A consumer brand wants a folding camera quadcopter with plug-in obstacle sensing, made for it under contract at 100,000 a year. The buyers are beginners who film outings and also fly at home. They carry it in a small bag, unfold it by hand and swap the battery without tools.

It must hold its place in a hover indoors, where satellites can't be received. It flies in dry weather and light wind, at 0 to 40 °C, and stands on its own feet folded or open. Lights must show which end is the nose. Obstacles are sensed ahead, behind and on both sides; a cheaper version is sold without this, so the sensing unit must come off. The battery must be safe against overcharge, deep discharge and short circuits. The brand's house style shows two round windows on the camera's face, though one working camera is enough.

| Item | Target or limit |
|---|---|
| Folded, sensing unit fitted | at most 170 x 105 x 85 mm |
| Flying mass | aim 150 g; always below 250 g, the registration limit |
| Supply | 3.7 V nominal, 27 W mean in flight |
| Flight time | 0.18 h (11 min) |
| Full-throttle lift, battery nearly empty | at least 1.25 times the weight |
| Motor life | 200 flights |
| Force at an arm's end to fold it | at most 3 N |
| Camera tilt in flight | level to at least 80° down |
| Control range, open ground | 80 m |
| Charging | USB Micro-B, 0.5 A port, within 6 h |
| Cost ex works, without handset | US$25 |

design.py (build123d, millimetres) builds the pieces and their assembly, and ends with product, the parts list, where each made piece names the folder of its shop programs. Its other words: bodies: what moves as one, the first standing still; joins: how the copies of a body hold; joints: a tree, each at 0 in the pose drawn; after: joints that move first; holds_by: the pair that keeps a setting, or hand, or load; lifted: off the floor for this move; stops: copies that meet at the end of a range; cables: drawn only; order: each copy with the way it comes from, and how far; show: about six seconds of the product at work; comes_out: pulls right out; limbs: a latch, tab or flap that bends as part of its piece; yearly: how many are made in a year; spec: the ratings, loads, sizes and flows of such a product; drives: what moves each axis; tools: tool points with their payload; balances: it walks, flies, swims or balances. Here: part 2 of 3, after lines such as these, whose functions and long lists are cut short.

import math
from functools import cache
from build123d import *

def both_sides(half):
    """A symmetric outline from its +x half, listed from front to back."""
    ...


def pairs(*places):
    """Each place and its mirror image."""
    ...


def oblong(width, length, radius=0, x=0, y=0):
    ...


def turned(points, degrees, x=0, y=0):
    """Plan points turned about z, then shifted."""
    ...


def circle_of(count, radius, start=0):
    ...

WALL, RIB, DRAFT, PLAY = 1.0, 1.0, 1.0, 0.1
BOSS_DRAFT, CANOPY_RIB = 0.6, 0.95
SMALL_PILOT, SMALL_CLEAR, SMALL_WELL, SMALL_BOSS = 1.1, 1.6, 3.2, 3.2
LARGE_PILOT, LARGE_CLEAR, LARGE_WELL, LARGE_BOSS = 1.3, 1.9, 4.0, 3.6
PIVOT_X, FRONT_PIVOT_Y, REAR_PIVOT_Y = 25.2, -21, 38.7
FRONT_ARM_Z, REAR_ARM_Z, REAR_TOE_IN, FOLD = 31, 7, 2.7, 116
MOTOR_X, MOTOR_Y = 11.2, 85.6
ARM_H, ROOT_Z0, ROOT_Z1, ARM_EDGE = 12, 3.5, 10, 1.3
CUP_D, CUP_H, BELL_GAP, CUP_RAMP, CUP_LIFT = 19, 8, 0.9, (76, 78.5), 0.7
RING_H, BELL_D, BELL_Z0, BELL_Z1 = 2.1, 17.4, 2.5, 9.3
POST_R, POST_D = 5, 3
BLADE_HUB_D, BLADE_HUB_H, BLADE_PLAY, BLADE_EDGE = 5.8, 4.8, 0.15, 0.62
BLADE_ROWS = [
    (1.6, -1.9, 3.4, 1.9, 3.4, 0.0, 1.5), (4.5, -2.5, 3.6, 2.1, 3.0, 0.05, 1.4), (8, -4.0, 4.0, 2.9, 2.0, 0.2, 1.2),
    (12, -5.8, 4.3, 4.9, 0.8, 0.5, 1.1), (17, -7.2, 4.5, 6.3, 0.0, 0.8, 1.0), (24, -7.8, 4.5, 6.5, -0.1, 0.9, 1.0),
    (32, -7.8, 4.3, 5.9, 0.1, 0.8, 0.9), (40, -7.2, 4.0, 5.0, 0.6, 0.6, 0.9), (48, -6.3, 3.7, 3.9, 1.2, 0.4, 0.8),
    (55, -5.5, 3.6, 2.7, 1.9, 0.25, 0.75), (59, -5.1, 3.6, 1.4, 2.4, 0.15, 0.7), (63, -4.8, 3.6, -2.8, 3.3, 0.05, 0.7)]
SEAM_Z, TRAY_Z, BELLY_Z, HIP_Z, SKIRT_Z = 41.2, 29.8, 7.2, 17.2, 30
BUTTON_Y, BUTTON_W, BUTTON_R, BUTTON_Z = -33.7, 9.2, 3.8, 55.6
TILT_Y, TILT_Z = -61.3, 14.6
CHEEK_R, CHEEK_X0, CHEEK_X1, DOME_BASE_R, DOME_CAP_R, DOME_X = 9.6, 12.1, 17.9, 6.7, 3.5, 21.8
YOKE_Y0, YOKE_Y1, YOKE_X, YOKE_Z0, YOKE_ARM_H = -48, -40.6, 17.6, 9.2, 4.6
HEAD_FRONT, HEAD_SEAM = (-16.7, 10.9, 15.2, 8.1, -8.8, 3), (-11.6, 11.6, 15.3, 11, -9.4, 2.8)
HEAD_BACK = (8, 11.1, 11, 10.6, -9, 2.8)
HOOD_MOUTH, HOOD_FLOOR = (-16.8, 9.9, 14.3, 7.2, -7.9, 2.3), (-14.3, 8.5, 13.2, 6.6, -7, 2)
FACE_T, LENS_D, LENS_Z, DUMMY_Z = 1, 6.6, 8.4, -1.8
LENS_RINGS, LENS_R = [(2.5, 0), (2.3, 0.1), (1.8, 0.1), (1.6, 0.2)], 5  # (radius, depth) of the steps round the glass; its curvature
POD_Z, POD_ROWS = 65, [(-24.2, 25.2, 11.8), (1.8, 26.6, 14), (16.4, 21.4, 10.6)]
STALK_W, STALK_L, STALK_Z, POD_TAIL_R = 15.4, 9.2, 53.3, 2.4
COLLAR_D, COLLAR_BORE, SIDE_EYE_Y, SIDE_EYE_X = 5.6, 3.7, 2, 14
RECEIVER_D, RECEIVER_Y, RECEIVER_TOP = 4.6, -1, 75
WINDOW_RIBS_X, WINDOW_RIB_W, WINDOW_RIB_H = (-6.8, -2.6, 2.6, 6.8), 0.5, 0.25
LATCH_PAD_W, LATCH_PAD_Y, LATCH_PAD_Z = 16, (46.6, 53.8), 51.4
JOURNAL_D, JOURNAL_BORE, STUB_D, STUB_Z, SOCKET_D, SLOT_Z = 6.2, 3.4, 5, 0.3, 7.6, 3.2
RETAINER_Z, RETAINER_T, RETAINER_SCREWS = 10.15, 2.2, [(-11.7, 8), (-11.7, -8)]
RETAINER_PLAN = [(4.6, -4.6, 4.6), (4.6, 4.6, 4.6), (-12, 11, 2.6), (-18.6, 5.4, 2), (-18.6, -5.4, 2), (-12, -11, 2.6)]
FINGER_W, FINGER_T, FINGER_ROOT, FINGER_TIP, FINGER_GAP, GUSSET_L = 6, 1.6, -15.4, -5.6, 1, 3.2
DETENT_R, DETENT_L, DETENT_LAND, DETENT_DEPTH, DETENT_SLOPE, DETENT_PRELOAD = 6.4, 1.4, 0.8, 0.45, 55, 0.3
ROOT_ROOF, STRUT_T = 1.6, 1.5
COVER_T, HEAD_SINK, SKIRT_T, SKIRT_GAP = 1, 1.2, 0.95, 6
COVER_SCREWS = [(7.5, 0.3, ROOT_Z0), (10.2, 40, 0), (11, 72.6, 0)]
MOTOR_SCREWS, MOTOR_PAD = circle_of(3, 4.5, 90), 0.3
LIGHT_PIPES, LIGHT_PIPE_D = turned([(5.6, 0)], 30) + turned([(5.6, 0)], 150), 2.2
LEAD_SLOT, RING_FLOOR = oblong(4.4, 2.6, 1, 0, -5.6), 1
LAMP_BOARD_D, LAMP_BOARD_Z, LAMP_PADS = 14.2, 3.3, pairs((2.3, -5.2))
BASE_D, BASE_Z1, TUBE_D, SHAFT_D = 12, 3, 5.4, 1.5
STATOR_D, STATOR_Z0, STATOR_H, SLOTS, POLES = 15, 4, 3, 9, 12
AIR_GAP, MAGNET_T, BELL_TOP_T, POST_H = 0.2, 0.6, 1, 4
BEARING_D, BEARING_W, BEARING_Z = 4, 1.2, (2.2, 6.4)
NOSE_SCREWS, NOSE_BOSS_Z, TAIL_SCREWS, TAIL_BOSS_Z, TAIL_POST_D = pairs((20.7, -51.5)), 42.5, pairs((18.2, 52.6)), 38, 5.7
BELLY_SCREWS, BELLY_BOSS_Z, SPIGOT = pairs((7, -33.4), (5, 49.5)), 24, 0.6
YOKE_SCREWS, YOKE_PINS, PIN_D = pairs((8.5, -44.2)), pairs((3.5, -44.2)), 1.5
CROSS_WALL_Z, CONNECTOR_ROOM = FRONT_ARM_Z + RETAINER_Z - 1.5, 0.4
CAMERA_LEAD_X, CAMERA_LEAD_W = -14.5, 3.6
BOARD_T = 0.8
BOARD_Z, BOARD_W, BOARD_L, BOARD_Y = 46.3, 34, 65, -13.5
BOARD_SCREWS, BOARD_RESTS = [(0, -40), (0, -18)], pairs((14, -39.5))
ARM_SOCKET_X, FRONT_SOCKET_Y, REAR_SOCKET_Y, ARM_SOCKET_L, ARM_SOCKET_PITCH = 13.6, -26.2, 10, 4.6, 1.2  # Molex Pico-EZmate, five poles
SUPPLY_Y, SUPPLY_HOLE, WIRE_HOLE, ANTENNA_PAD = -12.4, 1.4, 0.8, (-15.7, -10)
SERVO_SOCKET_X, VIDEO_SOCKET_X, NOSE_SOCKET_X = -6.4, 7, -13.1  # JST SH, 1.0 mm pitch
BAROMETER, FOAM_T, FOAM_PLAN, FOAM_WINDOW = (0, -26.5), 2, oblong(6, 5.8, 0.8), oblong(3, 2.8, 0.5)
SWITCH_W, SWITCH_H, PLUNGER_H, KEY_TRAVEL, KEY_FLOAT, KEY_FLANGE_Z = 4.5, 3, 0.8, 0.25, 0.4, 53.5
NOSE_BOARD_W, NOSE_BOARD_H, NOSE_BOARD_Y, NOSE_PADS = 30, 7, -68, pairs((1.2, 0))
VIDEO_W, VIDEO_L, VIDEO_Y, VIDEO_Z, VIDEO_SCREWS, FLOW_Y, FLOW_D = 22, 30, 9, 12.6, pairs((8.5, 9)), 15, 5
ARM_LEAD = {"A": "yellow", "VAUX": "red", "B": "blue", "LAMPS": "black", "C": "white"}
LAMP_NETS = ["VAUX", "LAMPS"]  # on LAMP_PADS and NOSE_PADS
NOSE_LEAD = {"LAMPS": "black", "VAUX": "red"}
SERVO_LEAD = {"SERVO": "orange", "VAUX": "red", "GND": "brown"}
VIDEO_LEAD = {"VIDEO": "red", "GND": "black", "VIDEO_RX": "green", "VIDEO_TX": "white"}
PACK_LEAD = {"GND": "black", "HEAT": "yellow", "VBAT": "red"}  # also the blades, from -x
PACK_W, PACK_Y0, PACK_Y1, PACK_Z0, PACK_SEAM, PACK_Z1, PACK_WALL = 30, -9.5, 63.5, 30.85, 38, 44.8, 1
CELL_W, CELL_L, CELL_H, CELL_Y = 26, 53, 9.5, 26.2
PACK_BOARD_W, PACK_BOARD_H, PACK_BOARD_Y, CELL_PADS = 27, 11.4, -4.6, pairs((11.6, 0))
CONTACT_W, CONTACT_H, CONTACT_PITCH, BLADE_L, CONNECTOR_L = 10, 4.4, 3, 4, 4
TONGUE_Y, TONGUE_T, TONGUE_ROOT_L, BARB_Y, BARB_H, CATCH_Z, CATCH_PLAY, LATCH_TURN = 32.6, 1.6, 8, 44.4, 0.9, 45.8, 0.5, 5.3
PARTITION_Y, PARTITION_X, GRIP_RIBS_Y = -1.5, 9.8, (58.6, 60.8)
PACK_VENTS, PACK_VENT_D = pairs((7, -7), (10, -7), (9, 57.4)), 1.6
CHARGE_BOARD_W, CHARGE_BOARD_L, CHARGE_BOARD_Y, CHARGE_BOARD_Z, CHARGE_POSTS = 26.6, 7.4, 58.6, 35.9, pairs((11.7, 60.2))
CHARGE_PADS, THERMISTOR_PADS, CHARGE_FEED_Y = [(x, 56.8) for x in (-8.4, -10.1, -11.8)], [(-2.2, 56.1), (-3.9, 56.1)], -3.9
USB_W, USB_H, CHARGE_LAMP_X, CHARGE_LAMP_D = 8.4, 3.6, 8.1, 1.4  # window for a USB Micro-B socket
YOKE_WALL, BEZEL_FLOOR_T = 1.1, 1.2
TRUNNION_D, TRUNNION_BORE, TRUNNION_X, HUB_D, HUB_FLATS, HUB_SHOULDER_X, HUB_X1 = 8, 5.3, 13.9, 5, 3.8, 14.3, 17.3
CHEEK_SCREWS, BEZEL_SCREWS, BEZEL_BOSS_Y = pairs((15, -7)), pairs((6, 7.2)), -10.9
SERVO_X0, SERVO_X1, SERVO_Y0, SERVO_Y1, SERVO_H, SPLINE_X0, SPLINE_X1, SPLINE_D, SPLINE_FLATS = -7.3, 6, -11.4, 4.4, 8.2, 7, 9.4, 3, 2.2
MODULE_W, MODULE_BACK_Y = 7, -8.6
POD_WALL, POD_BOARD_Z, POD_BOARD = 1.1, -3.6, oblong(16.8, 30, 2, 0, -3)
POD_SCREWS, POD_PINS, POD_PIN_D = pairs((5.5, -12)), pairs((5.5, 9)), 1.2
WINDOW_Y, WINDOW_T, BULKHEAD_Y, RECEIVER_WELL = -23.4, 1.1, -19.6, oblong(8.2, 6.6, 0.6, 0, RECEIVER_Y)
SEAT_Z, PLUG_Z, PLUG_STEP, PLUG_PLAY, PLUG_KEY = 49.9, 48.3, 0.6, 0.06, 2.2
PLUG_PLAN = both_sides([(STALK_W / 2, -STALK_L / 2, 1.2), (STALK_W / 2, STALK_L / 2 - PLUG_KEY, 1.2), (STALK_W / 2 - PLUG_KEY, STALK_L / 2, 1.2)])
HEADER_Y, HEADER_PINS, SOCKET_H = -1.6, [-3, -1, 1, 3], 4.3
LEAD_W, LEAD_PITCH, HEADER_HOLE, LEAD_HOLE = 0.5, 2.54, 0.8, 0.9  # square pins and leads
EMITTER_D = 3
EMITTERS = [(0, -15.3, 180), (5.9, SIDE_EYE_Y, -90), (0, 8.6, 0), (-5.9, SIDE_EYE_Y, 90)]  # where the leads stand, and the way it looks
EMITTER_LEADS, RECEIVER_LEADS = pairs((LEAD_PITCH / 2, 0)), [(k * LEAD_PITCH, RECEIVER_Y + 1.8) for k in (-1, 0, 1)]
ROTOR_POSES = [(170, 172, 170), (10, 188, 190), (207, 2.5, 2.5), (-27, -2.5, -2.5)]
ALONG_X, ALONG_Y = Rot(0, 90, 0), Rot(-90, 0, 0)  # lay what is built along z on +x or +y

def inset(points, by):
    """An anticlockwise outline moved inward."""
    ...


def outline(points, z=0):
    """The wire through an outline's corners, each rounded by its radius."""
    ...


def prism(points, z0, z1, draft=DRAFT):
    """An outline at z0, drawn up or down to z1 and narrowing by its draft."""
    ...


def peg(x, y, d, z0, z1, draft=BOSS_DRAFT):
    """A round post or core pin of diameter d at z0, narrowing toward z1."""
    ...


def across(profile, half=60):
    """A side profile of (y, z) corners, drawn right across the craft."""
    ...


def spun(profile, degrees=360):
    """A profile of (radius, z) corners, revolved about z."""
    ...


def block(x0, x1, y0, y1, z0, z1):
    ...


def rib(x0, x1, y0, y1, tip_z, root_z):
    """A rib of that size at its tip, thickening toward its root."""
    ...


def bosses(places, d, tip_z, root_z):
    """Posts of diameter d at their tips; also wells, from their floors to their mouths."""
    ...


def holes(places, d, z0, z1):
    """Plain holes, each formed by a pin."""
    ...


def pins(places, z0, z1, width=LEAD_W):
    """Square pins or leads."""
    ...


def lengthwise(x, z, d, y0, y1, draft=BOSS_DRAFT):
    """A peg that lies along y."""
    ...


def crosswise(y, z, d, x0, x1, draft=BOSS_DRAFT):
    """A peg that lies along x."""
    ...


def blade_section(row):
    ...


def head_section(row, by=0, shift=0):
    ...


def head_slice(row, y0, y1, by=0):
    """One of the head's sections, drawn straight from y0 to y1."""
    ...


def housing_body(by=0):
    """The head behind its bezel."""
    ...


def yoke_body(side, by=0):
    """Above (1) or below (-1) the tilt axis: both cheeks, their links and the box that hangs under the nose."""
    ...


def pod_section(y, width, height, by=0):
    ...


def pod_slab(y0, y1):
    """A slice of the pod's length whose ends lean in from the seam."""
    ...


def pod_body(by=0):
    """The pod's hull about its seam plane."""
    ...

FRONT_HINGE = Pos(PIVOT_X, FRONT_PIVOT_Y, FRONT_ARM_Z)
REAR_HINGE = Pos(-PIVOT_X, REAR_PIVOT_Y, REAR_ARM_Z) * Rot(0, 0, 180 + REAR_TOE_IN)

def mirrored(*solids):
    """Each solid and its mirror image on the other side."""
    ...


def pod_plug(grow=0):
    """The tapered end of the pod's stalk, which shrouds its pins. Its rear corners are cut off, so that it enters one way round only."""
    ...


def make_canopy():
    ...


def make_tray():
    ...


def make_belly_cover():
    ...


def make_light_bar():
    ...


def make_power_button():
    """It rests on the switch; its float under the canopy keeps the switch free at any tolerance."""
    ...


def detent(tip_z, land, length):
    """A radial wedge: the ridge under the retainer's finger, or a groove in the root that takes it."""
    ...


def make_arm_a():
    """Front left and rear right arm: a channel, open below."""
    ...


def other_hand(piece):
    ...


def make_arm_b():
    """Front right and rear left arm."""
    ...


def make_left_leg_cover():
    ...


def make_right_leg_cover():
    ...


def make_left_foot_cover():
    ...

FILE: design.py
def make_hinge_retainer():
    """The arm's upper bearing, with the sprung finger of the detent."""
    finger_x, finger_l = (FINGER_ROOT + FINGER_TIP) / 2, FINGER_TIP - FINGER_ROOT
    with BuildPart() as retainer:
        with BuildSketch(Plane.XY.offset(RETAINER_Z)):
            add(Face(outline(RETAINER_PLAN)))
            Circle(JOURNAL_D / 2 + PLAY, mode=Mode.SUBTRACT)
            with Locations(*RETAINER_SCREWS):
                Circle(SMALL_CLEAR / 2, mode=Mode.SUBTRACT)
            with Locations((finger_x + FINGER_GAP / 2, 0)):
                Rectangle(finger_l + FINGER_GAP, FINGER_W + 2 * FINGER_GAP, mode=Mode.SUBTRACT)
        extrude(amount=RETAINER_T)
        chamfer(retainer.edges().filter_by(GeomType.CIRCLE).filter_by(lambda e: abs(e.radius - JOURNAL_D / 2 - PLAY) < 0.01).sort_by(Axis.Z)[0], 0.3)
        add(block(FINGER_ROOT, FINGER_TIP, -FINGER_W / 2, FINGER_W / 2, RETAINER_Z, RETAINER_Z + FINGER_T))
        add(detent(ROOT_Z1 - DETENT_DEPTH - DETENT_PRELOAD, DETENT_LAND, DETENT_L))  # drawn unbent: once fitted, the finger is lifted by the preload
    return retainer.part


def make_light_ring():
    radius = CUP_D / 2
    with BuildPart() as ring:
        add(spun([(0, 0), (radius - 0.05, 0), (radius - 0.1, RING_H - 0.3), (radius - 0.4, RING_H), (radius - 1.3, RING_H), (radius - 1.4, RING_FLOOR), (0, RING_FLOOR)]))
        add(holes(LIGHT_PIPES, LIGHT_PIPE_D, 0.5, -WALL - 0.4))
        add([*holes(MOTOR_SCREWS, 1.8, 0, RING_FLOOR), prism(LEAD_SLOT, -0.1, RING_FLOOR + 0.1, 0)], mode=Mode.SUBTRACT)
    return ring.part


BLADE_PARTING_Z, BLADE_SEAT_Z = BLADE_ROWS[0][2], POST_H - BLADE_PLAY - 0.05


@cache
def make_ccw_blade():
    """Turns anticlockwise, seen from above."""
    radius, bore, seat = BLADE_HUB_D / 2, POST_D / 2 + PLAY, BLADE_SEAT_Z
    with BuildPart() as blade:
        add(Solid.make_loft([blade_section(row) for row in BLADE_ROWS]))
        add(Rot(0, 0, -90) * spun([(0, 0), (radius - 0.05, 0), (radius, BLADE_PARTING_Z), (radius - 0.02, BLADE_HUB_H), (0, BLADE_HUB_H)]))
        add(spun([(0, -1), (bore + 0.3, -1), (bore + 0.3, 0), (bore + 0.04, 0.3), (bore, seat), (2.2, seat), (2.22, 6), (0, 6)]), mode=Mode.SUBTRACT)
    return blade.part


def make_cw_blade():
    return other_hand(make_ccw_blade())


def make_motor_stator():
    """Base, bearing tube and lamination stack."""
    top = BEARING_Z[1] + BEARING_W
    with BuildPart() as stator:
        add(peg(0, 0, BASE_D, RING_FLOOR, BASE_Z1, 0))
        add(peg(0, 0, TUBE_D, BASE_Z1, top, 0))
        with BuildSketch(Plane.XY.offset(STATOR_Z0)):
            Circle(STATOR_D / 2)
            Circle(STATOR_D / 2 - 0.5, mode=Mode.SUBTRACT)
            with PolarLocations(STATOR_D / 2, SLOTS, 180 / SLOTS):
                Rectangle(2, 1.2, mode=Mode.SUBTRACT)
            Circle(TUBE_D / 2 + 0.8)
            with PolarLocations(5.2, SLOTS):
                Rectangle(4, 1.1)
        extrude(amount=STATOR_H)
        add(holes([(0, 0)], BEARING_D, 0, BEARING_Z[0] + BEARING_W) + holes([(0, 0)], BEARING_D, BEARING_Z[1], top), mode=Mode.SUBTRACT)
        add(holes([(0, 0)], BEARING_D - 1, 0, top) + holes(MOTOR_SCREWS, 1.6, 0, BASE_Z1), mode=Mode.SUBTRACT)
        add(prism(LEAD_SLOT, 0, BASE_Z1 + 0.1), mode=Mode.SUBTRACT)
    return stator.part


def make_motor_winding():
    """Nine coils, linked above the stack."""
    with BuildPart() as winding:
        for angle in range(0, 360, 360 // SLOTS):
            ends = [Plane.YZ.offset(r) * Pos(0, STATOR_Z0 + STATOR_H / 2) * outline(both_sides([(w - 0.5, -h), (w, 0.5 - h), (w, h - 0.5), (w - 0.5, h)]))
                    for r, w, h in ((3.7, 1.1, 2.1), (6.7, 1.9, 2.4))]
            add(Rot(0, 0, angle) * (Solid.make_loft(ends, ruled=True) - block(3, 8, -0.55, 0.55, STATOR_Z0, STATOR_Z0 + STATOR_H)))
        with Locations((0, 0, STATOR_Z0 + STATOR_H + 0.25)):
            add(spun([(3.5, -0.2), (4.1, -0.2), (4.1, 0.2), (3.5, 0.2)]))
    return winding.part


def make_motor_bearing():
    with BuildPart() as bearing:
        Cylinder(BEARING_D / 2, BEARING_W, align=(Align.CENTER, Align.CENTER, Align.MIN))
        Hole(SHAFT_D / 2)
    return bearing.part


def make_motor_bell():
    """Spoked top with the shaft, its clip and the two blade posts."""
    inside, under = STATOR_D / 2 + AIR_GAP + MAGNET_T, BELL_Z1 - BELL_TOP_T
    with BuildPart() as bell:
        with BuildSketch(Plane.XY.offset(under)):
            Circle(inside)
            Circle(inside - 1.2, mode=Mode.SUBTRACT)
            Circle(2.6)
            Rectangle(2 * inside - 1, 4.6)
            Rectangle(1.4, 2 * inside - 1)
        extrude(amount=BELL_TOP_T)
        add(holes([(0, 0)], SHAFT_D, BEARING_Z[0] - 0.9, BELL_Z1 + 0.5) + holes([(0, 0)], 2.6, BEARING_Z[0] - 0.45, BEARING_Z[0] - 0.05))
        add(holes([(0, 0)], 2.2, BEARING_Z[1] + BEARING_W + 0.05, under) + holes(pairs((POST_R, 0)), POST_D, BELL_Z1, BELL_Z1 + POST_H))
        add(holes(pairs((POST_R, 0)), 1.6, BELL_Z1, BELL_Z1 + POST_H), mode=Mode.SUBTRACT)
    return bell.part


def make_motor_can():
    """Bright steel ring with its twelve magnets."""
    inside = STATOR_D / 2 + AIR_GAP + MAGNET_T
    with BuildPart() as can:
        with BuildSketch(Plane.XY.offset(STATOR_Z0 - 0.4)):
            Circle(inside + 0.1)
            Circle(inside - MAGNET_T, mode=Mode.SUBTRACT)
            with PolarLocations(inside, POLES):
                Rectangle(2, 0.7, mode=Mode.SUBTRACT)
        extrude(amount=STATOR_H + 0.8)
        add(spun([(inside, BELL_Z0), (BELL_D / 2, BELL_Z0), (BELL_D / 2, BELL_Z1 - 0.2), (BELL_D / 2 - 0.2, BELL_Z1), (inside, BELL_Z1)]))
    return can.part


# ---------------------------------------------------------------- camera

YOKE_BOX_SCREWS = turned(YOKE_SCREWS, 0, 0, -TILT_Y)


def yoke_wells(side):
    """Recesses for the screws that close the yoke: in the cheeks from above, in the box from below."""
    return bosses(CHEEK_SCREWS if side > 0 else YOKE_BOX_SCREWS, SMALL_WELL, side * WALL, side * (CHEEK_R + 1))


def yoke_bores():
    """The bearings of the head's trunnions, and the way out for its leads."""
    back = YOKE_Y1 - TILT_Y
    return [crosswise(0, 0, TRUNNION_D + 2 * PLAY, -TRUNNION_X - 0.2, TRUNNION_X + 0.2, 0), lengthwise(CAMERA_LEAD_X, 0, CAMERA_LEAD_W - 0.4, back - 2, back + 1, 0)]


def yoke_half(side):
    """The upper (1) or lower (-1) half of both cheeks and their bracket."""
    reach, roof = side * 20, TRAY_Z - TILT_Z
    with BuildPart() as inner:
        add(bosses(CHEEK_SCREWS, SMALL_WELL + 1.8, 0, reach))
        add([prism(oblong(SMALL_BOSS - 0.2 if side > 0 else SMALL_WELL + 2 * RIB, 9, 0, x, y), 0, reach, -BOSS_DRAFT) for x, y in YOKE_BOX_SCREWS])
        add(rib(CHEEK_X1 - 2.3, CHEEK_X1 - 0.6, -CHEEK_R, DOME_BASE_R + 0.6, 0, reach))
        add(yoke_body(side, WALL / 2), mode=Mode.INTERSECT)
    with BuildPart() as yoke:
        add(yoke_body(side))
        add(yoke_body(side, YOKE_WALL), mode=Mode.SUBTRACT)
        add(inner.part)
        add(yoke_bores(), mode=Mode.SUBTRACT)
        add(block(TRUNNION_X, HUB_X1 + 0.5, -HUB_FLATS / 2 - 0.03, HUB_FLATS / 2 + 0.03, -HUB_D / 2 - PLAY, HUB_D / 2 + PLAY), mode=Mode.SUBTRACT)
        through, blind = (CHEEK_SCREWS, YOKE_BOX_SCREWS)[::side]
        add(yoke_wells(side) + holes(through, SMALL_CLEAR, 0, side * WALL) + holes(blind, SMALL_PILOT, 0, 7 if side > 0 else -3.6), mode=Mode.SUBTRACT)
        if side > 0:
            add(holes(turned(YOKE_PINS, 0, 0, -TILT_Y), PIN_D, roof - 0.5, roof + 1))
            add(holes(YOKE_BOX_SCREWS, LARGE_PILOT, roof, roof - 6), mode=Mode.SUBTRACT)
    return yoke.part


def make_upper_yoke():
    return yoke_half(1)


def make_lower_yoke():
    return yoke_half(-1)


def trunnion_bore(side):
    return crosswise(0, 0, TRUNNION_BORE, side * 9.3, side * (TRUNNION_X + 1), -BOSS_DRAFT)


def make_camera_housing():
    back, shelf = HEAD_BACK[0] - 0.6, SERVO_H / 2 + 0.12
    with BuildPart() as housing:
        add(housing_body())
        for side in (1, -1):
            add(crosswise(0, 0, TRUNNION_D + 2, side * (CHEEK_X0 - PLAY), side * 10.4, -DRAFT))
            add(crosswise(0, 0, TRUNNION_D, side * 10.4, side * TRUNNION_X))
        add(housing_body(WALL), mode=Mode.SUBTRACT)
        add([lengthwise(x, z, SMALL_BOSS - 0.2, BEZEL_BOSS_Y, back, -BOSS_DRAFT) for x, z in BEZEL_SCREWS])
        add(ALONG_Y * rib(-3, 3, -shelf - RIB, -shelf, -5, back))
        add(ALONG_Y * rib(-6, 5, shelf, shelf + RIB, -5, back))
        add([ALONG_Y * rib(x, x + RIB, -shelf - 0.5, shelf + 0.5, SERVO_Y1 + 0.05, back) for x in (-2.5, 1.5)])
        add([trunnion_bore(1), trunnion_bore(-1)], mode=Mode.SUBTRACT)
        add([lengthwise(x, z, SMALL_PILOT, BEZEL_BOSS_Y, BEZEL_BOSS_Y + 6, 0) for x, z in BEZEL_SCREWS], mode=Mode.SUBTRACT)
    return housing.part


FACE_Y = HOOD_FLOOR[0]
BEZEL_FLOOR_Y = FACE_Y + FACE_T


def make_camera_bezel():
    seam_y, head_y = HEAD_SEAM[0], BEZEL_BOSS_Y - RIB
    with BuildPart() as bezel:
        add(Solid.make_loft([head_section(HEAD_FRONT), head_section(HEAD_SEAM)], ruled=True))
        fillet(bezel.faces().sort_by(Axis.Y)[0].edges(), 0.5)
        add(Solid.make_loft([head_section(HOOD_MOUTH), head_section(HOOD_FLOOR), head_section(HOOD_FLOOR, 0, FACE_T)], ruled=True), mode=Mode.SUBTRACT)
        add(head_slice(HEAD_SEAM, seam_y - 0.3, seam_y + 0.7, WALL + 0.3))
        add(head_slice(HEAD_SEAM, BEZEL_FLOOR_Y + BEZEL_FLOOR_T, seam_y + 1, WALL + 0.4 + RIB), mode=Mode.SUBTRACT)
        add([lengthwise(x, z, 4.9, BEZEL_FLOOR_Y + 0.5, BEZEL_BOSS_Y, 0) for x, z in BEZEL_SCREWS])
        add([lengthwise(x, z, d, FACE_Y, y, 0) for x, z in BEZEL_SCREWS for d, y in ((3, head_y), (SMALL_CLEAR, BEZEL_BOSS_Y))], mode=Mode.SUBTRACT)
        add(lengthwise(0, LENS_Z, LENS_D - PLAY, FACE_Y, seam_y, 0), mode=Mode.SUBTRACT)
    return bezel.part


def make_faceplate():
    with BuildPart() as plate:
        add(head_slice(HOOD_FLOOR, FACE_Y, BEZEL_FLOOR_Y, PLAY))
        with Locations(Plane.XZ), Locations((0, LENS_Z), (0, DUMMY_Z)):
            Hole(LENS_D / 2, depth=20)
    return plate.part


def lens_barrel(length):
    """A stepped ring round a convex glass, which looks along -y."""
    radius, proud = LENS_D / 2 - PLAY, LENS_RINGS[-1][1]
    with BuildPart() as barrel:
        with BuildSketch():
            with BuildLine():
                glass = LENS_RINGS[-1][0]
                crest = math.sqrt(LENS_R**2 - glass**2) - LENS_R
                Polyline((0, crest), (0, length), (radius, length), (radius, -proud), *((r, depth - proud) for r, depth in LENS_RINGS))
                TangentArc((0, crest), (glass, 0), tangent=(1, 0))
            make_face()
        revolve(axis=Axis.Y)
    return barrel.part


def make_dummy_lens():
    return lens_barrel(FACE_T)


def make_camera_module():
    with BuildPart() as module:
        add(lens_barrel(FACE_T + BEZEL_FLOOR_T))
        add(block(-MODULE_W / 2, MODULE_W / 2, FACE_T + BEZEL_FLOOR_T, MODULE_BACK_Y - FACE_Y, -MODULE_W / 2, MODULE_W / 2))
    return module.part


def spline(x0, x1, grow=0):
    """The servo's output shaft, with two flats."""
    return crosswise(0, 0, SPLINE_D + grow, x0, x1, 0) & block(x0, x1, -(SPLINE_FLATS + grow) / 2, (SPLINE_FLATS + grow) / 2, -5, 5)


def make_servo_case():
    with BuildPart() as case:
        add(block(SERVO_X0, SERVO_X1, SERVO_Y0, SERVO_Y1, -SERVO_H / 2, SERVO_H / 2))
        fillet(case.edges().filter_by(Axis.X), 0.6)
        add([crosswise(0, 0, 6.5, SERVO_X1, SPLINE_X0 - 0.1, 0), crosswise(-4.5, 0, 3.5, SERVO_X1, SPLINE_X0 - 0.1, 0)])
        add(crosswise(0, 0, SPLINE_D + 0.06, SERVO_X1 - 3, SPLINE_X0, 0), mode=Mode.SUBTRACT)
    return case.part


def make_servo_output():
    with BuildPart() as output:
        add([crosswise(0, 0, SPLINE_D, SERVO_X1 - 2.95, SPLINE_X0, 0), spline(SPLINE_X0, SPLINE_X1)])
    return output.part


def make_tilt_hub():
    """Keys the servo's output to the left cheek."""
    with BuildPart() as hub:
        add(ALONG_X * spun([(0.8, SPLINE_X0), (HUB_D / 2 - 0.3, SPLINE_X0), (HUB_D / 2 - 0.08, SPLINE_X0 + 0.3), (HUB_D / 2, HUB_SHOULDER_X), (HUB_D / 2 - 0.04, HUB_X1), (0.8, HUB_X1)]))
        add([block(HUB_SHOULDER_X, HUB_X1, y, y + 2, -3, 3) for y in (HUB_FLATS / 2, -HUB_FLATS / 2 - 2)], mode=Mode.SUBTRACT)
        add(spline(SPLINE_X0, SPLINE_X1 + 0.2, -0.02), mode=Mode.SUBTRACT)
    return hub.part


# ---------------------------------------------------------------- obstacle pod


def pod_openings():
    """The mouth that the window closes, and the bores of the side and rear eyes."""
    front, width, height = POD_ROWS[0]
    return [Solid.extrude(Face(pod_section(front - 1, width, height, POD_WALL + 0.3)), (0, 6, 0)),
            crosswise(SIDE_EYE_Y, 0, COLLAR_BORE, -SIDE_EYE_X - 1, SIDE_EYE_X + 1, 0), lengthwise(0, 0, COLLAR_BORE, 10, POD_ROWS[-1][0] + 2, 0)]


def pod_half(side):
    """The upper (1) or lower (-1) shell, with half of each eye, of the window's groove, and of the bulkhead that keeps the window's glare out."""
    front, back = POD_ROWS[0][0], POD_ROWS[-1][0]
    with BuildPart() as shell:
        add(pod_body() & pod_slab(front + 0.05, back + 1))
        add([crosswise(SIDE_EYE_Y, 0, COLLAR_D, -SIDE_EYE_X, SIDE_EYE_X, 0), lengthwise(0, 0, COLLAR_D, back - 2, back + 0.6, 0)])
        add(pod_body(POD_WALL) & pod_slab(WINDOW_Y - 0.15, WINDOW_Y + WINDOW_T + 0.15), mode=Mode.SUBTRACT)
        add(pod_body(POD_WALL) & pod_slab(WINDOW_Y + WINDOW_T + 1.1, back), mode=Mode.SUBTRACT)
        add(pod_openings(), mode=Mode.SUBTRACT)
        add((rib(-15, 15, BULKHEAD_Y, BULKHEAD_Y + RIB, 0, side * 8) & pod_body(POD_WALL / 2)) - lengthwise(0, 0, EMITTER_D + 2 * PLAY, BULKHEAD_Y - 1, BULKHEAD_Y + 2, 0))
        split(bisect_by=Plane.XY, keep=Keep.TOP if side > 0 else Keep.BOTTOM)
    return shell.part

def make_upper_pod_shell():
    tip = POD_BOARD_Z + BOARD_T
    with BuildPart() as shell:
        add(pod_half(1))
        add(bosses(POD_SCREWS, SMALL_BOSS - 0.2, tip, 5.7) + bosses(POD_PINS, SMALL_BOSS - 0.2, tip, 5.5))
        # A black well stands on the board and shuts the receiver off from the diodes
        add((prism(inset(RECEIVER_WELL, -POD_WALL), tip, 8, -BOSS_DRAFT) - prism(RECEIVER_WELL, tip, 8, BOSS_DRAFT)) & pod_body(POD_WALL / 2))
        add(holes(POD_SCREWS, SMALL_PILOT, tip, tip + 6) + holes(POD_PINS, POD_PIN_D + PLAY, tip, tip + 6), mode=Mode.SUBTRACT)
        add(holes([(0, RECEIVER_Y)], RECEIVER_D + 2 * PLAY, 5, 8), mode=Mode.SUBTRACT)
    return shell.part


def pod_wells():
    return bosses(POD_SCREWS, SMALL_WELL, POD_BOARD_Z - RIB, -8)


def stalk_hollow():
    return prism(inset(PLUG_PLAN, PLUG_STEP + POD_WALL - 0.2), -4.5, PLUG_Z - POD_Z - 0.1)


def make_lower_pod_shell():
    with BuildPart() as shell:
        add(pod_half(-1))
        add(prism(oblong(STALK_W, STALK_L, 0.6), STALK_Z - POD_Z, -6, -BOSS_DRAFT))
        plug = pod_plug(-PLUG_PLAY)
        add(Pos(0, 0, -POD_Z) * plug.chamfer(0.3, None, plug.faces().sort_by(Axis.Z)[0].edges()))
        add(bosses(POD_SCREWS, SMALL_WELL + 2 * RIB, POD_BOARD_Z, -5.7) + bosses(POD_PINS, 2.6, POD_BOARD_Z, -5.5))
        add(holes(POD_PINS, POD_PIN_D, POD_BOARD_Z, POD_BOARD_Z + 2.4))
        add([stalk_hollow(), *pod_wells(), *holes(POD_SCREWS, SMALL_CLEAR, POD_BOARD_Z - RIB, POD_BOARD_Z)], mode=Mode.SUBTRACT)
    return shell.part


def make_pod_window():
    _, width, height = POD_ROWS[0]
    with BuildPart() as window:
        with BuildSketch(Plane.XZ.offset(-WINDOW_Y)):
            SlotOverall(width - 2 * POD_WALL - PLAY, height - 2 * POD_WALL - PLAY)
        extrude(amount=-WINDOW_T)
        add(across([(WINDOW_Y - 0.1, -0.25), (WINDOW_Y + 0.15, -0.15), (WINDOW_Y + 0.15, 0.15), (WINDOW_Y - 0.1, 0.25)]), mode=Mode.SUBTRACT)
        with BuildSketch(Plane.XZ.offset(-WINDOW_Y)):  # the ribs that part its lower half into five panes
            with Locations(*((x, -0.3) for x in WINDOW_RIBS_X)):
                Rectangle(WINDOW_RIB_W, height, align=(Align.CENTER, Align.MAX))
            SlotOverall(width - 2 * POD_WALL - 0.8, height - 2 * POD_WALL - 0.8, mode=Mode.INTERSECT)
        extrude(amount=WINDOW_RIB_H)
        add(lengthwise(0, 0, COLLAR_D, WINDOW_Y + 0.5, WINDOW_Y - 1.4, DRAFT))
        add(lengthwise(0, 0, COLLAR_BORE, WINDOW_Y - 2, WINDOW_Y + 2, 0), mode=Mode.SUBTRACT)
    return window.part


def make_emitter():
    """3 mm infrared diode that looks along +y, its leads bent down at the origin."""
    with BuildPart() as emitter:
        radius, half = EMITTER_D / 2, LEAD_W / 2
        add(ALONG_Y * spun([(0, 1.6), (radius + 0.4, 1.6), (radius + 0.4, 2.6), (radius, 2.6), (radius, 6.8, radius - 0.05), (0, 6.8)]))
        add([block(x - half, x + half, -half, 1.7, -half, half) for x, _ in EMITTER_LEADS] + pins(EMITTER_LEADS, POD_BOARD_Z - 0.8, 0))
    return emitter.part


def make_receiver():
    with BuildPart() as receiver:
        radius, top = RECEIVER_D / 2, RECEIVER_TOP - POD_Z
        add(Pos(0, RECEIVER_Y) * spun([(0, 4.5), (radius, 4.5), (radius, top, radius - 0.05), (0, top)]))
        add([prism(oblong(6.4, 5.2, 0.4, 0, RECEIVER_Y), 3, 4.5, 0), *pins(RECEIVER_LEADS, POD_BOARD_Z - 0.8, 3)])
    return receiver.part


HEADER = [(x, HEADER_Y) for x in HEADER_PINS]  # 1 x 4 header, 2.0 mm pitch
POD_SIGNALS = ["+3V3", "GND", "POD_DATA", "POD_SENSE"]


def make_pod_header():
    with BuildPart() as header:
        add(block(-4, 4, HEADER_Y - 1, HEADER_Y + 1, POD_BOARD_Z - 1.5, POD_BOARD_Z))
        add(pins(HEADER, PLUG_Z + PLAY - POD_Z, POD_BOARD_Z + 1.8))
    return header.part


def make_pod_socket():
    with BuildPart() as socket:
        add(block(-4.2, 4.2, HEADER_Y - 1.1, HEADER_Y + 1.1, BOARD_T, BOARD_T + SOCKET_H))
        add(pins(HEADER, -0.8, BOARD_T))
        add(pins(HEADER, BOARD_T + 0.8, BOARD_T + SOCKET_H, LEAD_W - 0.02), mode=Mode.SUBTRACT)
    return socket.part


# ---------------------------------------------------------------- battery pack

PACK_PLAN = oblong(PACK_W, PACK_Y1 - PACK_Y0, 1.6, 0, (PACK_Y0 + PACK_Y1) / 2)
CONTACTS = [-CONTACT_PITCH, 0, CONTACT_PITCH]
SUPPLY_PADS, CHARGE_FEEDS = ([(x, y) for x in CONTACTS] for y in (SUPPLY_Y, CHARGE_FEED_Y))
CELL_TOP, TONGUE_Z = PACK_Z0 + PACK_WALL + 0.05 + CELL_H, PACK_Z1 - PACK_WALL + TONGUE_T


def pack_body(z, by=0):
    """The case from its seam up or down to z."""
    way = math.copysign(1, z - PACK_SEAM)
    return prism(inset(PACK_PLAN, by), PACK_SEAM, z - way * by)


def pack_windows():
    """In the seam: for the blade socket in front, and for the USB socket and the charging lamp in the tail."""
    def window(width, height, y):
        return block(-width / 2, width / 2, y - 1.3, y + 1.3, PACK_SEAM - height / 2, PACK_SEAM + height / 2)

    return [window(CONTACT_W + PLAY, CONTACT_H + PLAY, PACK_Y0), window(USB_W, USB_H, PACK_Y1), lengthwise(CHARGE_LAMP_X, PACK_SEAM, CHARGE_LAMP_D, PACK_Y1 - 1.3, PACK_Y1 + 1, 0)]


def pack_half(z):
    """The tail stands out behind the canopy, with ribs on its flanks to pinch it by."""
    way = math.copysign(1, z - PACK_SEAM)
    with BuildPart() as half:
        add(pack_body(z))
        fillet(half.faces().sort_by(Axis.Z)[-(way > 0)].edges(), 0.8)
        add([prism(oblong(1.4, 1.2, 0.5, side * PACK_W / 2, y), PACK_SEAM, PACK_SEAM + way * 5.5, DRAFT) for y in GRIP_RIBS_Y for side in (1, -1)])
        add([pack_body(z, PACK_WALL), *holes(PACK_VENTS, PACK_VENT_D, z, z - way * PACK_WALL)], mode=Mode.SUBTRACT)
    return half.part


def make_lower_pack_case():
    root, flank = PACK_Z0 + 0.6, PACK_W / 2 - 0.6
    with BuildPart() as case:
        add(pack_half(PACK_Z0))
        add(prism(inset(PACK_PLAN, PACK_WALL / 2 + 0.03), PACK_SEAM, PACK_SEAM + 0.6) - prism(inset(PACK_PLAN, PACK_WALL), PACK_SEAM, PACK_SEAM + 0.6, -DRAFT))
        for y in (PACK_BOARD_Y - RIB - 0.08, PACK_BOARD_Y + BOARD_T + 0.08):
            add(mirrored(rib(PACK_BOARD_W / 2 - 0.9, flank, y, y + RIB, PACK_SEAM - 2, root)))
        # The partition is the cell's forward stop, and keeps it from the board's pins and heat; the tabs pass over its low ends
        add([rib(-x, x, PARTITION_Y, PARTITION_Y + RIB, top, root) for x, top in ((PARTITION_X, CELL_TOP), (flank, PACK_SEAM - 1.5))])
        stop_y, stop_z = CELL_Y + CELL_L / 2 + 0.2, PACK_Z1 - PACK_WALL - (LATCH_PAD_Y[1] + 0.1 - TONGUE_Y) * math.sin(math.radians(LATCH_TURN))
        add(mirrored(rib(5, 5 + RIB, stop_y, CHARGE_BOARD_Y - CHARGE_BOARD_L / 2 - 0.15, stop_z, root)))  # they keep the latch's tongue off the cell, and take the USB plug's push
        add(mirrored(rib(5, 5 + RIB, stop_y, PACK_Y1 - 0.6, CHARGE_BOARD_Z, root)))
        add(bosses(CHARGE_POSTS, 1.8, CHARGE_BOARD_Z, root))
        add(pack_windows(), mode=Mode.SUBTRACT)
    return case.part


def latch_pad(by=0):
    y0, y1 = LATCH_PAD_Y
    return prism(inset(oblong(LATCH_PAD_W, y1 - y0, 1.5, 0, (y0 + y1) / 2), by), PACK_Z1 - (2 if by else 0.5), LATCH_PAD_Z - by)


def make_upper_pack_case():
    """Its roof is cut into a sprung tongue that carries the barb and the black pad at the canopy's tail."""
    half, end, roof = LATCH_PAD_W / 2 + 0.1, LATCH_PAD_Y[1] + 0.1, PACK_Z1 - 0.6
    with BuildPart() as case:
        add(pack_half(PACK_Z1))
        add([prism(inset(PACK_PLAN, PACK_WALL / 2 - 0.03), PACK_SEAM, PACK_SEAM + 0.65), *pack_windows()], mode=Mode.SUBTRACT)
        with BuildSketch(Plane.XY.offset(PACK_Z1)):
            Polygon(*both_sides([(half + 1, TONGUE_Y), (half + 1, end + 1)]), align=None)
            Polygon(*both_sides([(half, TONGUE_Y), (half, end)]), align=None, mode=Mode.SUBTRACT)
        extrude(amount=-PACK_WALL, mode=Mode.SUBTRACT)
        start = TONGUE_Y - TONGUE_ROOT_L  # the tongue is thicker than the roof, and a rib across the case carries its root
        add(across([(start, PACK_Z1), (end, PACK_Z1), (end, TONGUE_Z), (start + 3, TONGUE_Z)], half))
        add(rib(0.6 - PACK_W / 2, PACK_W / 2 - 0.6, TONGUE_Y - RIB - 0.2, TONGUE_Y - 0.2, CELL_TOP + 1.1, roof))
        pad = latch_pad()
        add(pad.fillet(0.5, pad.faces().sort_by(Axis.Z)[-1].edges()))
        add(latch_pad(PACK_WALL), mode=Mode.SUBTRACT)
        add(across([(BARB_Y - 3.4, TONGUE_Z - 0.3), (BARB_Y, TONGUE_Z - 0.3), (BARB_Y, TONGUE_Z + BARB_H), (BARB_Y - 0.6, TONGUE_Z + BARB_H)], 4))
        add(mirrored(rib(5, PARTITION_X, PARTITION_Y - RIB - PLAY / 2, PARTITION_Y - PLAY / 2, CELL_TOP - 1, roof)))  # they back the partition's top
        add(bosses(CHARGE_POSTS, 1.8, CHARGE_BOARD_Z + BOARD_T, roof))
    return case.part


def make_cell():
    with BuildPart() as cell:
        with Locations((0, CELL_Y, CELL_TOP)):
            Box(CELL_W, CELL_L, CELL_H, align=(Align.CENTER, Align.CENTER, Align.MAX))
        fillet(cell.edges().filter_by(Axis.Y), 2)
    return cell.part


def contact_blades(y0, y1, play=0):
    """The blades; with play at their edges, the slots whose sprung flanks grip them."""
    return [block(x - 0.25, x + 0.25, y0, y1, PACK_SEAM - 1 - play, PACK_SEAM + 1 + play) for x in CONTACTS]


def make_pack_socket():
    with BuildPart() as socket:
        add(block(-CONTACT_W / 2, CONTACT_W / 2, PACK_Y0 + 0.1, PACK_BOARD_Y, PACK_SEAM - CONTACT_H / 2, PACK_SEAM + CONTACT_H / 2))
        add([lengthwise(x, PACK_SEAM, 1, PACK_BOARD_Y, PACK_BOARD_Y + 1.8, 0) for x in CONTACTS])
        add(contact_blades(PACK_Y0, PACK_Y0 + BLADE_L + 0.3, 0.3), mode=Mode.SUBTRACT)
    return socket.part


def make_battery_connector():
    """Three blades in a shouldered block. It hangs under the main board by its pins, and drops in between the tray's bulkhead and a rib."""
    face, half = PACK_Y0 - 0.15, CONTACT_W / 2
    with BuildPart() as connector:
        add(block(-half - 1, half + 1, face - CONNECTOR_L, face - RIB - 0.15, PACK_SEAM - 3, BOARD_Z))
        add(holes(SUPPLY_PADS, 1, BOARD_Z, BOARD_Z + BOARD_T + 0.8))
        add(block(-half + 0.72, half - 0.72, face - 2, face, PACK_SEAM - 3, SEAM_Z))
        add(contact_blades(face, PACK_Y0 + BLADE_L))
    return connector.part


# ---------------------------------------------------------------- boards and small bought parts


ARM_SOCKETS = pairs((ARM_SOCKET_X, FRONT_SOCKET_Y), (ARM_SOCKET_X, REAR_SOCKET_Y))
MAIN_BOARD = oblong(BOARD_W, BOARD_L, 2, 0, BOARD_Y)
NOSE_BOARD, PACK_BOARD = oblong(NOSE_BOARD_W, NOSE_BOARD_H, 0.6), oblong(PACK_BOARD_W, PACK_BOARD_H, 0.6)
CHARGE_BOARD = oblong(CHARGE_BOARD_W, CHARGE_BOARD_L, 0.6, 0, CHARGE_BOARD_Y)
EMITTER_PADS = [turned(EMITTER_LEADS, angle, x, y) for x, y, angle in EMITTERS]


def bare_board(edge, thickness, *drills):
    with BuildPart() as board:
        with BuildSketch():
            add(Face(edge))
            for places, d in drills:
                with Locations(*places):
                    Circle(d / 2, mode=Mode.SUBTRACT)
        extrude(amount=thickness)
    return board.part


def make_main_board():
    return bare_board(outline(MAIN_BOARD), BOARD_T, (BOARD_SCREWS, SMALL_CLEAR), (SUPPLY_PADS, SUPPLY_HOLE), (HEADER, HEADER_HOLE), ([ANTENNA_PAD], WIRE_HOLE))


def make_pod_board():
    return bare_board(outline(POD_BOARD), BOARD_T, (POD_SCREWS, SMALL_CLEAR), (POD_PINS, POD_PIN_D + PLAY), (HEADER, HEADER_HOLE), (sum(EMITTER_PADS, RECEIVER_LEADS), LEAD_HOLE))


def make_lamp_board():
    return bare_board(Wire.make_circle(LAMP_BOARD_D / 2), BOARD_T, ([(0, 0)], SMALL_CLEAR), (LAMP_PADS, WIRE_HOLE))


def make_nose_board():
    return bare_board(outline(NOSE_BOARD), BOARD_T, (NOSE_PADS, WIRE_HOLE))


def make_pack_board():
    return bare_board(outline(PACK_BOARD), BOARD_T, ([(x, 0) for x in CONTACTS] + CELL_PADS, SUPPLY_HOLE), (CHARGE_FEEDS, WIRE_HOLE))


def make_charge_board():
    return bare_board(outline(CHARGE_BOARD), BOARD_T, (CHARGE_PADS + THERMISTOR_PADS, WIRE_HOLE))


def make_barometer_foam():
    """Lies on the collar, and keeps the rotors' wash from the barometer."""
    with BuildPart() as foam:
        extrude(Face(outline(FOAM_PLAN)), FOAM_T, (0, 0, 1))
    return foam.part


def make_barometer_collar():
    with BuildPart() as collar:
        add(make_barometer_foam())
        extrude(Face(outline(FOAM_WINDOW)), FOAM_T, (0, 0, 1), mode=Mode.SUBTRACT)
    return collar.part


def make_switch_body():
    with BuildPart() as body:
        Box(SWITCH_W, SWITCH_W, SWITCH_H, align=(Align.CENTER, Align.CENTER, Align.MIN))
        add(holes([(0, 0)], 2.56, SWITCH_H - 1 - KEY_TRAVEL, SWITCH_H), mode=Mode.SUBTRACT)
    return body.part


def make_switch_plunger():
    with BuildPart() as plunger:
        add(holes([(0, 0)], 2.5, SWITCH_H - 1, SWITCH_H + PLUNGER_H))
    return plunger.part


def make_video_module():
    """Wi-Fi video board with its shield can, two sockets and the flow camera that looks down."""
    with BuildPart() as module:
        add(bare_board(outline(oblong(VIDEO_W, VIDEO_L, 1, 0, VIDEO_Y)), BOARD_T, (VIDEO_SCREWS, SMALL_CLEAR)))
        add(block(-5.5, 5.5, VIDEO_Y - 4, VIDEO_Y + 9, BOARD_T, BOARD_T + 1.8))
        add([block(x - 3.5, x + 3.5, VIDEO_Y - VIDEO_L / 2, VIDEO_Y - VIDEO_L / 2 + 4, BOARD_T, BOARD_T + 2.4) for x in (-5, 5)])
        add([block(-4, 4, FLOW_Y - 4, FLOW_Y + 4, -2.6, 0), peg(0, FLOW_Y, FLOW_D, 0, BELLY_Z + 0.4 - VIDEO_Z, 0)])
    return module.part


def cross_head_screw(d, length, head_d, head_h, point):
    with BuildPart() as screw:
        add(spun([(0, -length), (0.15 if point > 0.5 else d / 2 - point, -length), (d / 2, point - length), (d / 2, 0), (head_d / 2, 0),
                  (head_d / 2, head_h * 0.6), (head_d / 2 - head_h * 0.4, head_h), (0, head_h)]))
        for angle in (0, 90):
            add(Rot(0, 0, angle) * across([(-0.2, head_h * 0.25), (0.2, head_h * 0.25), (head_d * 0.3, head_h + 0.01), (-head_d * 0.3, head_h + 0.01)], 0.2), mode=Mode.SUBTRACT)
    return screw.part


def make_small_screw():
    return cross_head_screw(1.4, 4, 2.7, 1.15, 1.1)


def make_long_small_screw():
    return cross_head_screw(1.4, 5, 2.7, 1.15, 1.1)


def make_body_screw():
    return cross_head_screw(1.7, 6, 3.2, 1.4, 1.35)


def make_motor_screw():
    return cross_head_screw(1.6, 4, 3.2, 1.3, 0.2)


def make_blade_screw():
    return cross_head_screw(1.6, 3, 4.2, 0.75, 0.2)


# ---------------------------------------------------------------- places

CORNERS = ["front left", "front right", "rear left", "rear right"]
HANDS = [1, -1, -1, 1]  # 1: arm A, which opens clockwise and carries an anticlockwise rotor, whose torque holds it open; -1: arm B
HINGES = [FRONT_HINGE, Pos(-PIVOT_X, FRONT_PIVOT_Y, FRONT_ARM_Z), Pos(PIVOT_X, REAR_PIVOT_Y, REAR_ARM_Z) * Rot(0, 0, 180 - REAR_TOE_IN), REAR_HINGE]
RETAINERS = [hinge * Rot(0, 0, 90 - 90 * hand) for hinge, hand in zip(HINGES, HANDS)]
CUPS = [hinge * Pos(hand * MOTOR_X, MOTOR_Y, CUP_H) for hinge, hand in zip(HINGES, HANDS)]
ROTORS = [Pos(cup.position) * Rot(0, 0, pose[0]) for cup, pose in zip(CUPS, ROTOR_POSES)]
POSTS = [[(rotor * Pos(x, 0, BELL_Z1)).position for x in (POST_R, -POST_R)] for rotor in ROTORS]
BLADES = [[Pos(post) * Pos(0, 0, 0.05) * Rot(0, 0, way) for post, way in zip(posts, pose[1:])] for posts, pose in zip(POSTS, ROTOR_POSES)]
TILT, POD, MAIN = Pos(0, TILT_Y, TILT_Z), Pos(0, 0, POD_Z), Pos(0, 0, BOARD_Z)
SWITCH = Pos(0, BUTTON_Y, BOARD_Z + BOARD_T)
FROM_BELOW, FROM_FRONT = Rot(180, 0, 0), Rot(90, 0, 0)


def seats(frame, places, z, turn=Location()):
    return [frame * Pos(x, y, z) * turn for x, y in places]


SCREWS = {
    "Small screw": {
        **{f"lamp {k}": seats(CUPS[k], [(0, 0)], LAMP_BOARD_Z - CUP_H, FROM_BELOW) for k in range(4)},
        **{f"cover {k}": [HINGES[k] * Pos(HANDS[k] * x, y, z + HEAD_SINK) * FROM_BELOW for x, y, z in COVER_SCREWS] for k in range(4)},
        "cheeks": seats(TILT, CHEEK_SCREWS, WALL), "yoke box": seats(TILT, YOKE_BOX_SCREWS, -WALL, FROM_BELOW),
        "bezel": [TILT * Pos(x, BEZEL_BOSS_Y - RIB, z) * FROM_FRONT for x, z in BEZEL_SCREWS],
        "video": seats(Location(), VIDEO_SCREWS, VIDEO_Z + BOARD_T)},
    "Long small screw": {
        **{f"retainer {k}": seats(RETAINERS[k], RETAINER_SCREWS, RETAINER_Z + RETAINER_T) for k in range(4)},
        "board": seats(MAIN, BOARD_SCREWS, BOARD_T), "pod": seats(POD, POD_SCREWS, POD_BOARD_Z - RIB, FROM_BELOW)},
    "Body screw": {
        "yoke": seats(Location(), YOKE_SCREWS, TRAY_Z + WALL), "belly": seats(Location(), BELLY_SCREWS, BELLY_BOSS_Z - WALL, FROM_BELOW),
        "canopy": seats(Location(), NOSE_SCREWS, NOSE_BOSS_Z - WALL, FROM_BELOW) + seats(Location(), TAIL_SCREWS, TAIL_BOSS_Z - WALL, FROM_BELOW)},
    "Motor screw": {f"motor {k}": seats(CUPS[k], MOTOR_SCREWS, -WALL - MOTOR_PAD, FROM_BELOW) for k in range(4)},
    "Blade screw": {f"blades {k}": [Pos(post) * Pos(0, 0, POST_H) for post in POSTS[k]] for k in range(4)},
}


def screw_places(piece):
    return [place for places in SCREWS[piece].values() for place in places]


def screws(*uses):
    """The names of the screws that serve these uses."""
    return [f"{piece}-{n}" for piece, kinds in SCREWS.items() for n, use in enumerate([u for u, places in kinds.items() for _ in places], 1) if use in uses]


# ---------------------------------------------------------------- wiring


def xyz(point):
    return [round(v, 3) for v in Vector(point)]


def wire(d, colour, *runs):
    """A wire through runs of (body, frame, points)."""
    marks = [(body, (frame * Pos(*point)).position) for body, frame, points in runs for point in points]
    ways = [(b - a).normalized() for (_, a), (_, b) in zip(marks, marks[1:])]
    through = [[body, xyz(point), xyz((into + out).normalized())] for (body, point), into, out in zip(marks, [ways[0], *ways], [*ways, ways[-1]])]
    return {"d": d, "finish": f"{colour} plastic", "through": through}


def arm_wires(k):
    """Three phases and two lamp wires: along the arm, up through its journal, and with slack to a plug that is pressed onto the main board."""
    wires, (socket_x, socket_y), plug_z = [], ARM_SOCKETS[k], BOARD_Z + BOARD_T + 0.8
    side = math.copysign(1, socket_x)
    for n, (net, (bore_x, bore_y)) in enumerate(zip([*"ABC", *LAMP_NETS], circle_of(5, 0.9))):
        lane, z = (2.25, 4.2 + 0.9 * n) if n < 3 else (-2.25, 1.9 + 0.9 * n)
        if n < 3:
            x, y = MOTOR_X + 1.2 * (n - 1), MOTOR_Y - 5.6
            points = [(x, y, CUP_H + BASE_Z1 + 0.1), (x, y, CUP_H - WALL - 0.2), (MOTOR_X + 0.4 + 0.6 * n, y - 3.6, z)]
        else:
            x, y = LAMP_PADS[n - 3]  # the lamp board is the same way round in both hands of arm
            points = [(MOTOR_X + HANDS[k] * x, MOTOR_Y + y, LAMP_BOARD_Z + BOARD_T), (MOTOR_X - 1.4, MOTOR_Y + y - 4, z)]
        points += [(x + lane, y - past, z) for x, y, _ in COVER_SCREWS[:0:-1] for past in (0, 4)]
        points += [(9.9 + lane * 0.6, 22, z + 0.6), (8.2 + lane * 0.3, 15, z + 1.6), (4.4 + lane * 0.3, 9.6, 5.6 + 0.4 * n),
                   (bore_x * 0.8 + 1.4, bore_y + 3.2, 6), (bore_x, bore_y, ROOT_Z1 - ROOT_ROOF)]
        journal = (HINGES[k] * Pos(HANDS[k] * bore_x, bore_y, RETAINER_Z + RETAINER_T - 0.6)).position
        across_plug = side * (list(ARM_LEAD).index(net) - 2) * ARM_SOCKET_PITCH
        y, fan = socket_y + across_plug, across_plug * 0.7
        if k < 2:
            loop = [(23.6, -24.6, 44.6 + fan * 0.25), (23.6 - fan * 0.4, -32, 44.6 + fan * 0.25), (21.6, -36.4 + fan, 45.6), (19.8 + fan * 0.4, y - 5.4, 47), (18.4, y - 1, plug_z)]
        else:
            loop = [(22.4, 37, 23), (16, 29, 24 + fan), (15.4, y + 7, 24 + fan), (16.6, y + 0.4, TRAY_Z - 2), (16.9, y, TRAY_Z + 1), (17.7, y, 40), (18.2, y, 44.8), (17.6, y, plug_z - 0.6)]
        inside = [journal, *((side * x, *rest) for x, *rest in loop), (socket_x + side * ARM_SOCKET_L / 2, y, plug_z)]
        wires.append(wire(0.8 if n < 3 else 0.6, ARM_LEAD[net], (f"{CORNERS[k]} arm", HINGES[k], [(HANDS[k] * x, y, z) for x, y, z in points]), ("frame", Location(), inside)))
    return wires


def up_to_socket(x):
    """From the belly through the tray's window, over the cross wall, and round the main board's front edge into a socket."""
    edge, z = BOARD_Y - BOARD_L / 2, BOARD_Z + BOARD_T + 1.4
    rise = [(x * 0.8, -25, TRAY_Z - 3), (x * 0.8, -25, CROSS_WALL_Z - 3), (x * 0.8, -29, CROSS_WALL_Z + 1)]
    return [*rise, (x, -36, SEAM_Z), (x, edge - 4, 42), (x, edge - 7, 45.6), (x, edge - 4, z), (x, edge, z)]


def through_cheek(z):
    """From the right trunnion in a wide bend through the cheek's dome, and along the yoke into the belly."""
    back = YOKE_Y1 - TILT_Y
    return [(-TRUNNION_X + 0.6, -0.6, z), (-16, 1, z), (-16.3, 4, z), (-15.2, 8, z), (-15, 12, z), (CAMERA_LEAD_X, back - 1, z), (CAMERA_LEAD_X, back + 3, z)]


def spread(lead):
    """Each wire of a lead at a socket on the main board's front edge: its net, its colour and its offset along x."""
    return [(net, colour, n - (len(lead) - 1) / 2) for n, (net, colour) in enumerate(lead.items())]


def pack_wires():
    """The cell's tabs, its thermistor's leads, and the lead from the charge board, which lies on the cell beside the latch's tongue."""
    world, wires, board_z, lying = Location(), [], CHARGE_BOARD_Z + BOARD_T, CELL_TOP + 0.4
    front, back = CELL_Y - CELL_L / 2, CELL_Y + CELL_L / 2
    for colour, (x, _) in zip(["red", "black"], CELL_PADS):
        wires.append(wire(1.6, colour, ("battery", world, [(x, front, PACK_SEAM), (x, PACK_BOARD_Y + BOARD_T, PACK_SEAM)])))
    for x, y in THERMISTOR_PADS:
        wires.append(wire(0.4, "white", ("battery", world, [(x, back, board_z + 2.4), (x, y - 1, board_z + 1.8), (x, y, board_z)])))
    for colour, (feed_x, feed_y), (x, y) in zip(reversed(PACK_LEAD.values()), reversed(CHARGE_FEEDS), CHARGE_PADS):
        lane = -10.8 + feed_x * 0.3
        points = [(x, y, board_z), (x, y - 0.4, lying - 2), (lane, back - 0.4, lying), (lane, TONGUE_Y - 10, lying), (feed_x, front + 3, lying), (feed_x, PACK_BOARD_Y + BOARD_T, PACK_SEAM - feed_y)]
        wires.append(wire(0.6, colour, ("battery", world, points)))
    return wires


def body_wires():
    world, wires = Location(), []
    front, socket_z = BOARD_Y - BOARD_L / 2, BOARD_Z + BOARD_T + 1.4
    video_y, video_z = VIDEO_Y - VIDEO_L / 2, VIDEO_Z + BOARD_T + 1.2
    for _, colour, step in spread(SERVO_LEAD):
        z = 0.55 * step - 0.55
        wires.append(wire(0.5, colour, ("camera", TILT, [(SERVO_X0, 0, z), (-9, -0.2, z)]), ("frame", TILT, through_cheek(z)),
                          ("frame", world, [(-12, -29, 18 + z), *up_to_socket(SERVO_SOCKET_X + step)])))
    # The camera's round lead lies loose in the head and takes the tilt as twist; its loop in the belly lets it be plugged in before the tray goes on
    loop = [(-13.6, -26, 15), (-13, -10, 19), (-10, 4, 22), (-4, 3, 23), (-2, -11, 22.5), (-3.6, -17, 19), (-5, video_y - 6, video_z + 0.4), (-5, video_y, video_z)]
    wires.append(wire(1, "black", ("camera", TILT, [(-2, MODULE_BACK_Y, 10.4), (-4.5, -5.6, 10.6), (-8.7, -3.6, 8.6), (-8.6, -2, 4), (-10.4, -1, 1.2)]),
                      ("frame", TILT, through_cheek(0.8)), ("frame", world, loop)))
    for _, colour, step in spread(VIDEO_LEAD):
        wires.append(wire(0.5, colour, ("frame", world, [(5 + step, video_y, video_z), (5 + step, -18, video_z + 2), *up_to_socket(VIDEO_SOCKET_X + step)])))
    for net, colour, step in spread(NOSE_LEAD):
        pad_x, x = NOSE_PADS[LAMP_NETS.index(net)][0], NOSE_SOCKET_X + step
        points = [(pad_x, NOSE_BOARD_Y, SEAM_Z), (pad_x + 1, NOSE_BOARD_Y + 5, SEAM_Z - 1), (pad_x + 2, front - 11, SEAM_Z - 3), (x + 4, front - 12, SEAM_Z + 3), (x, front - 5, socket_z), (x, front, socket_z)]
        wires.append(wire(0.6, colour, ("frame", world, points)))
    # The aerials of the handset link and of the video link; their far ends lie free
    wires.append(wire(0.5, "grey", ("frame", world, [(*ANTENNA_PAD, BOARD_Z + BOARD_T), (-14.4, -11.5, 49), (-12, -18, 50.6), (-11, -39, 51.8)])))
    wires.append(wire(0.8, "grey", ("frame", world, [(0, VIDEO_Y + 13, VIDEO_Z + BOARD_T), (0, VIDEO_Y + 17, VIDEO_Z + 3), (0, 46, VIDEO_Z + 3)])))
    return wires


# ---------------------------------------------------------------- assembly

if __name__ == "__main__":
    arm_a, arm_b, retainer, ring, lamp_board = make_arm_a(), make_arm_b(), make_hinge_retainer(), make_light_ring(), make_lamp_board()
    stator, winding, bearing, bell, can = make_motor_stator(), make_motor_winding(), make_motor_bearing(), make_motor_bell(), make_motor_can()
    cw_blade, ccw_blade, emitter = make_cw_blade(), make_ccw_blade(), make_emitter()
    small, long_small, body_screw, motor_screw, blade_screw = make_small_screw(), make_long_small_screw(), make_body_screw(), make_motor_screw(), make_blade_screw()
    assembly = Compound(children=[
        Location() * make_tray(),  # Tray-1
        Location() * make_canopy(),  # Canopy-1
        Location() * make_belly_cover(),  # Belly cover-1
        Location() * make_light_bar(),  # Light bar-1
        Location() * make_power_button(),  # Power button-1
        *[HINGES[k] * arm_a for k in (0, 3)],  # Arm A
        *[HINGES[k] * arm_b for k in (1, 2)],  # Arm B
        HINGES[0] * make_left_leg_cover(),  # Left leg cover-1
        HINGES[1] * make_right_leg_cover(),  # Right leg cover-1
        HINGES[2] * make_left_foot_cover(),  # Left foot cover-1
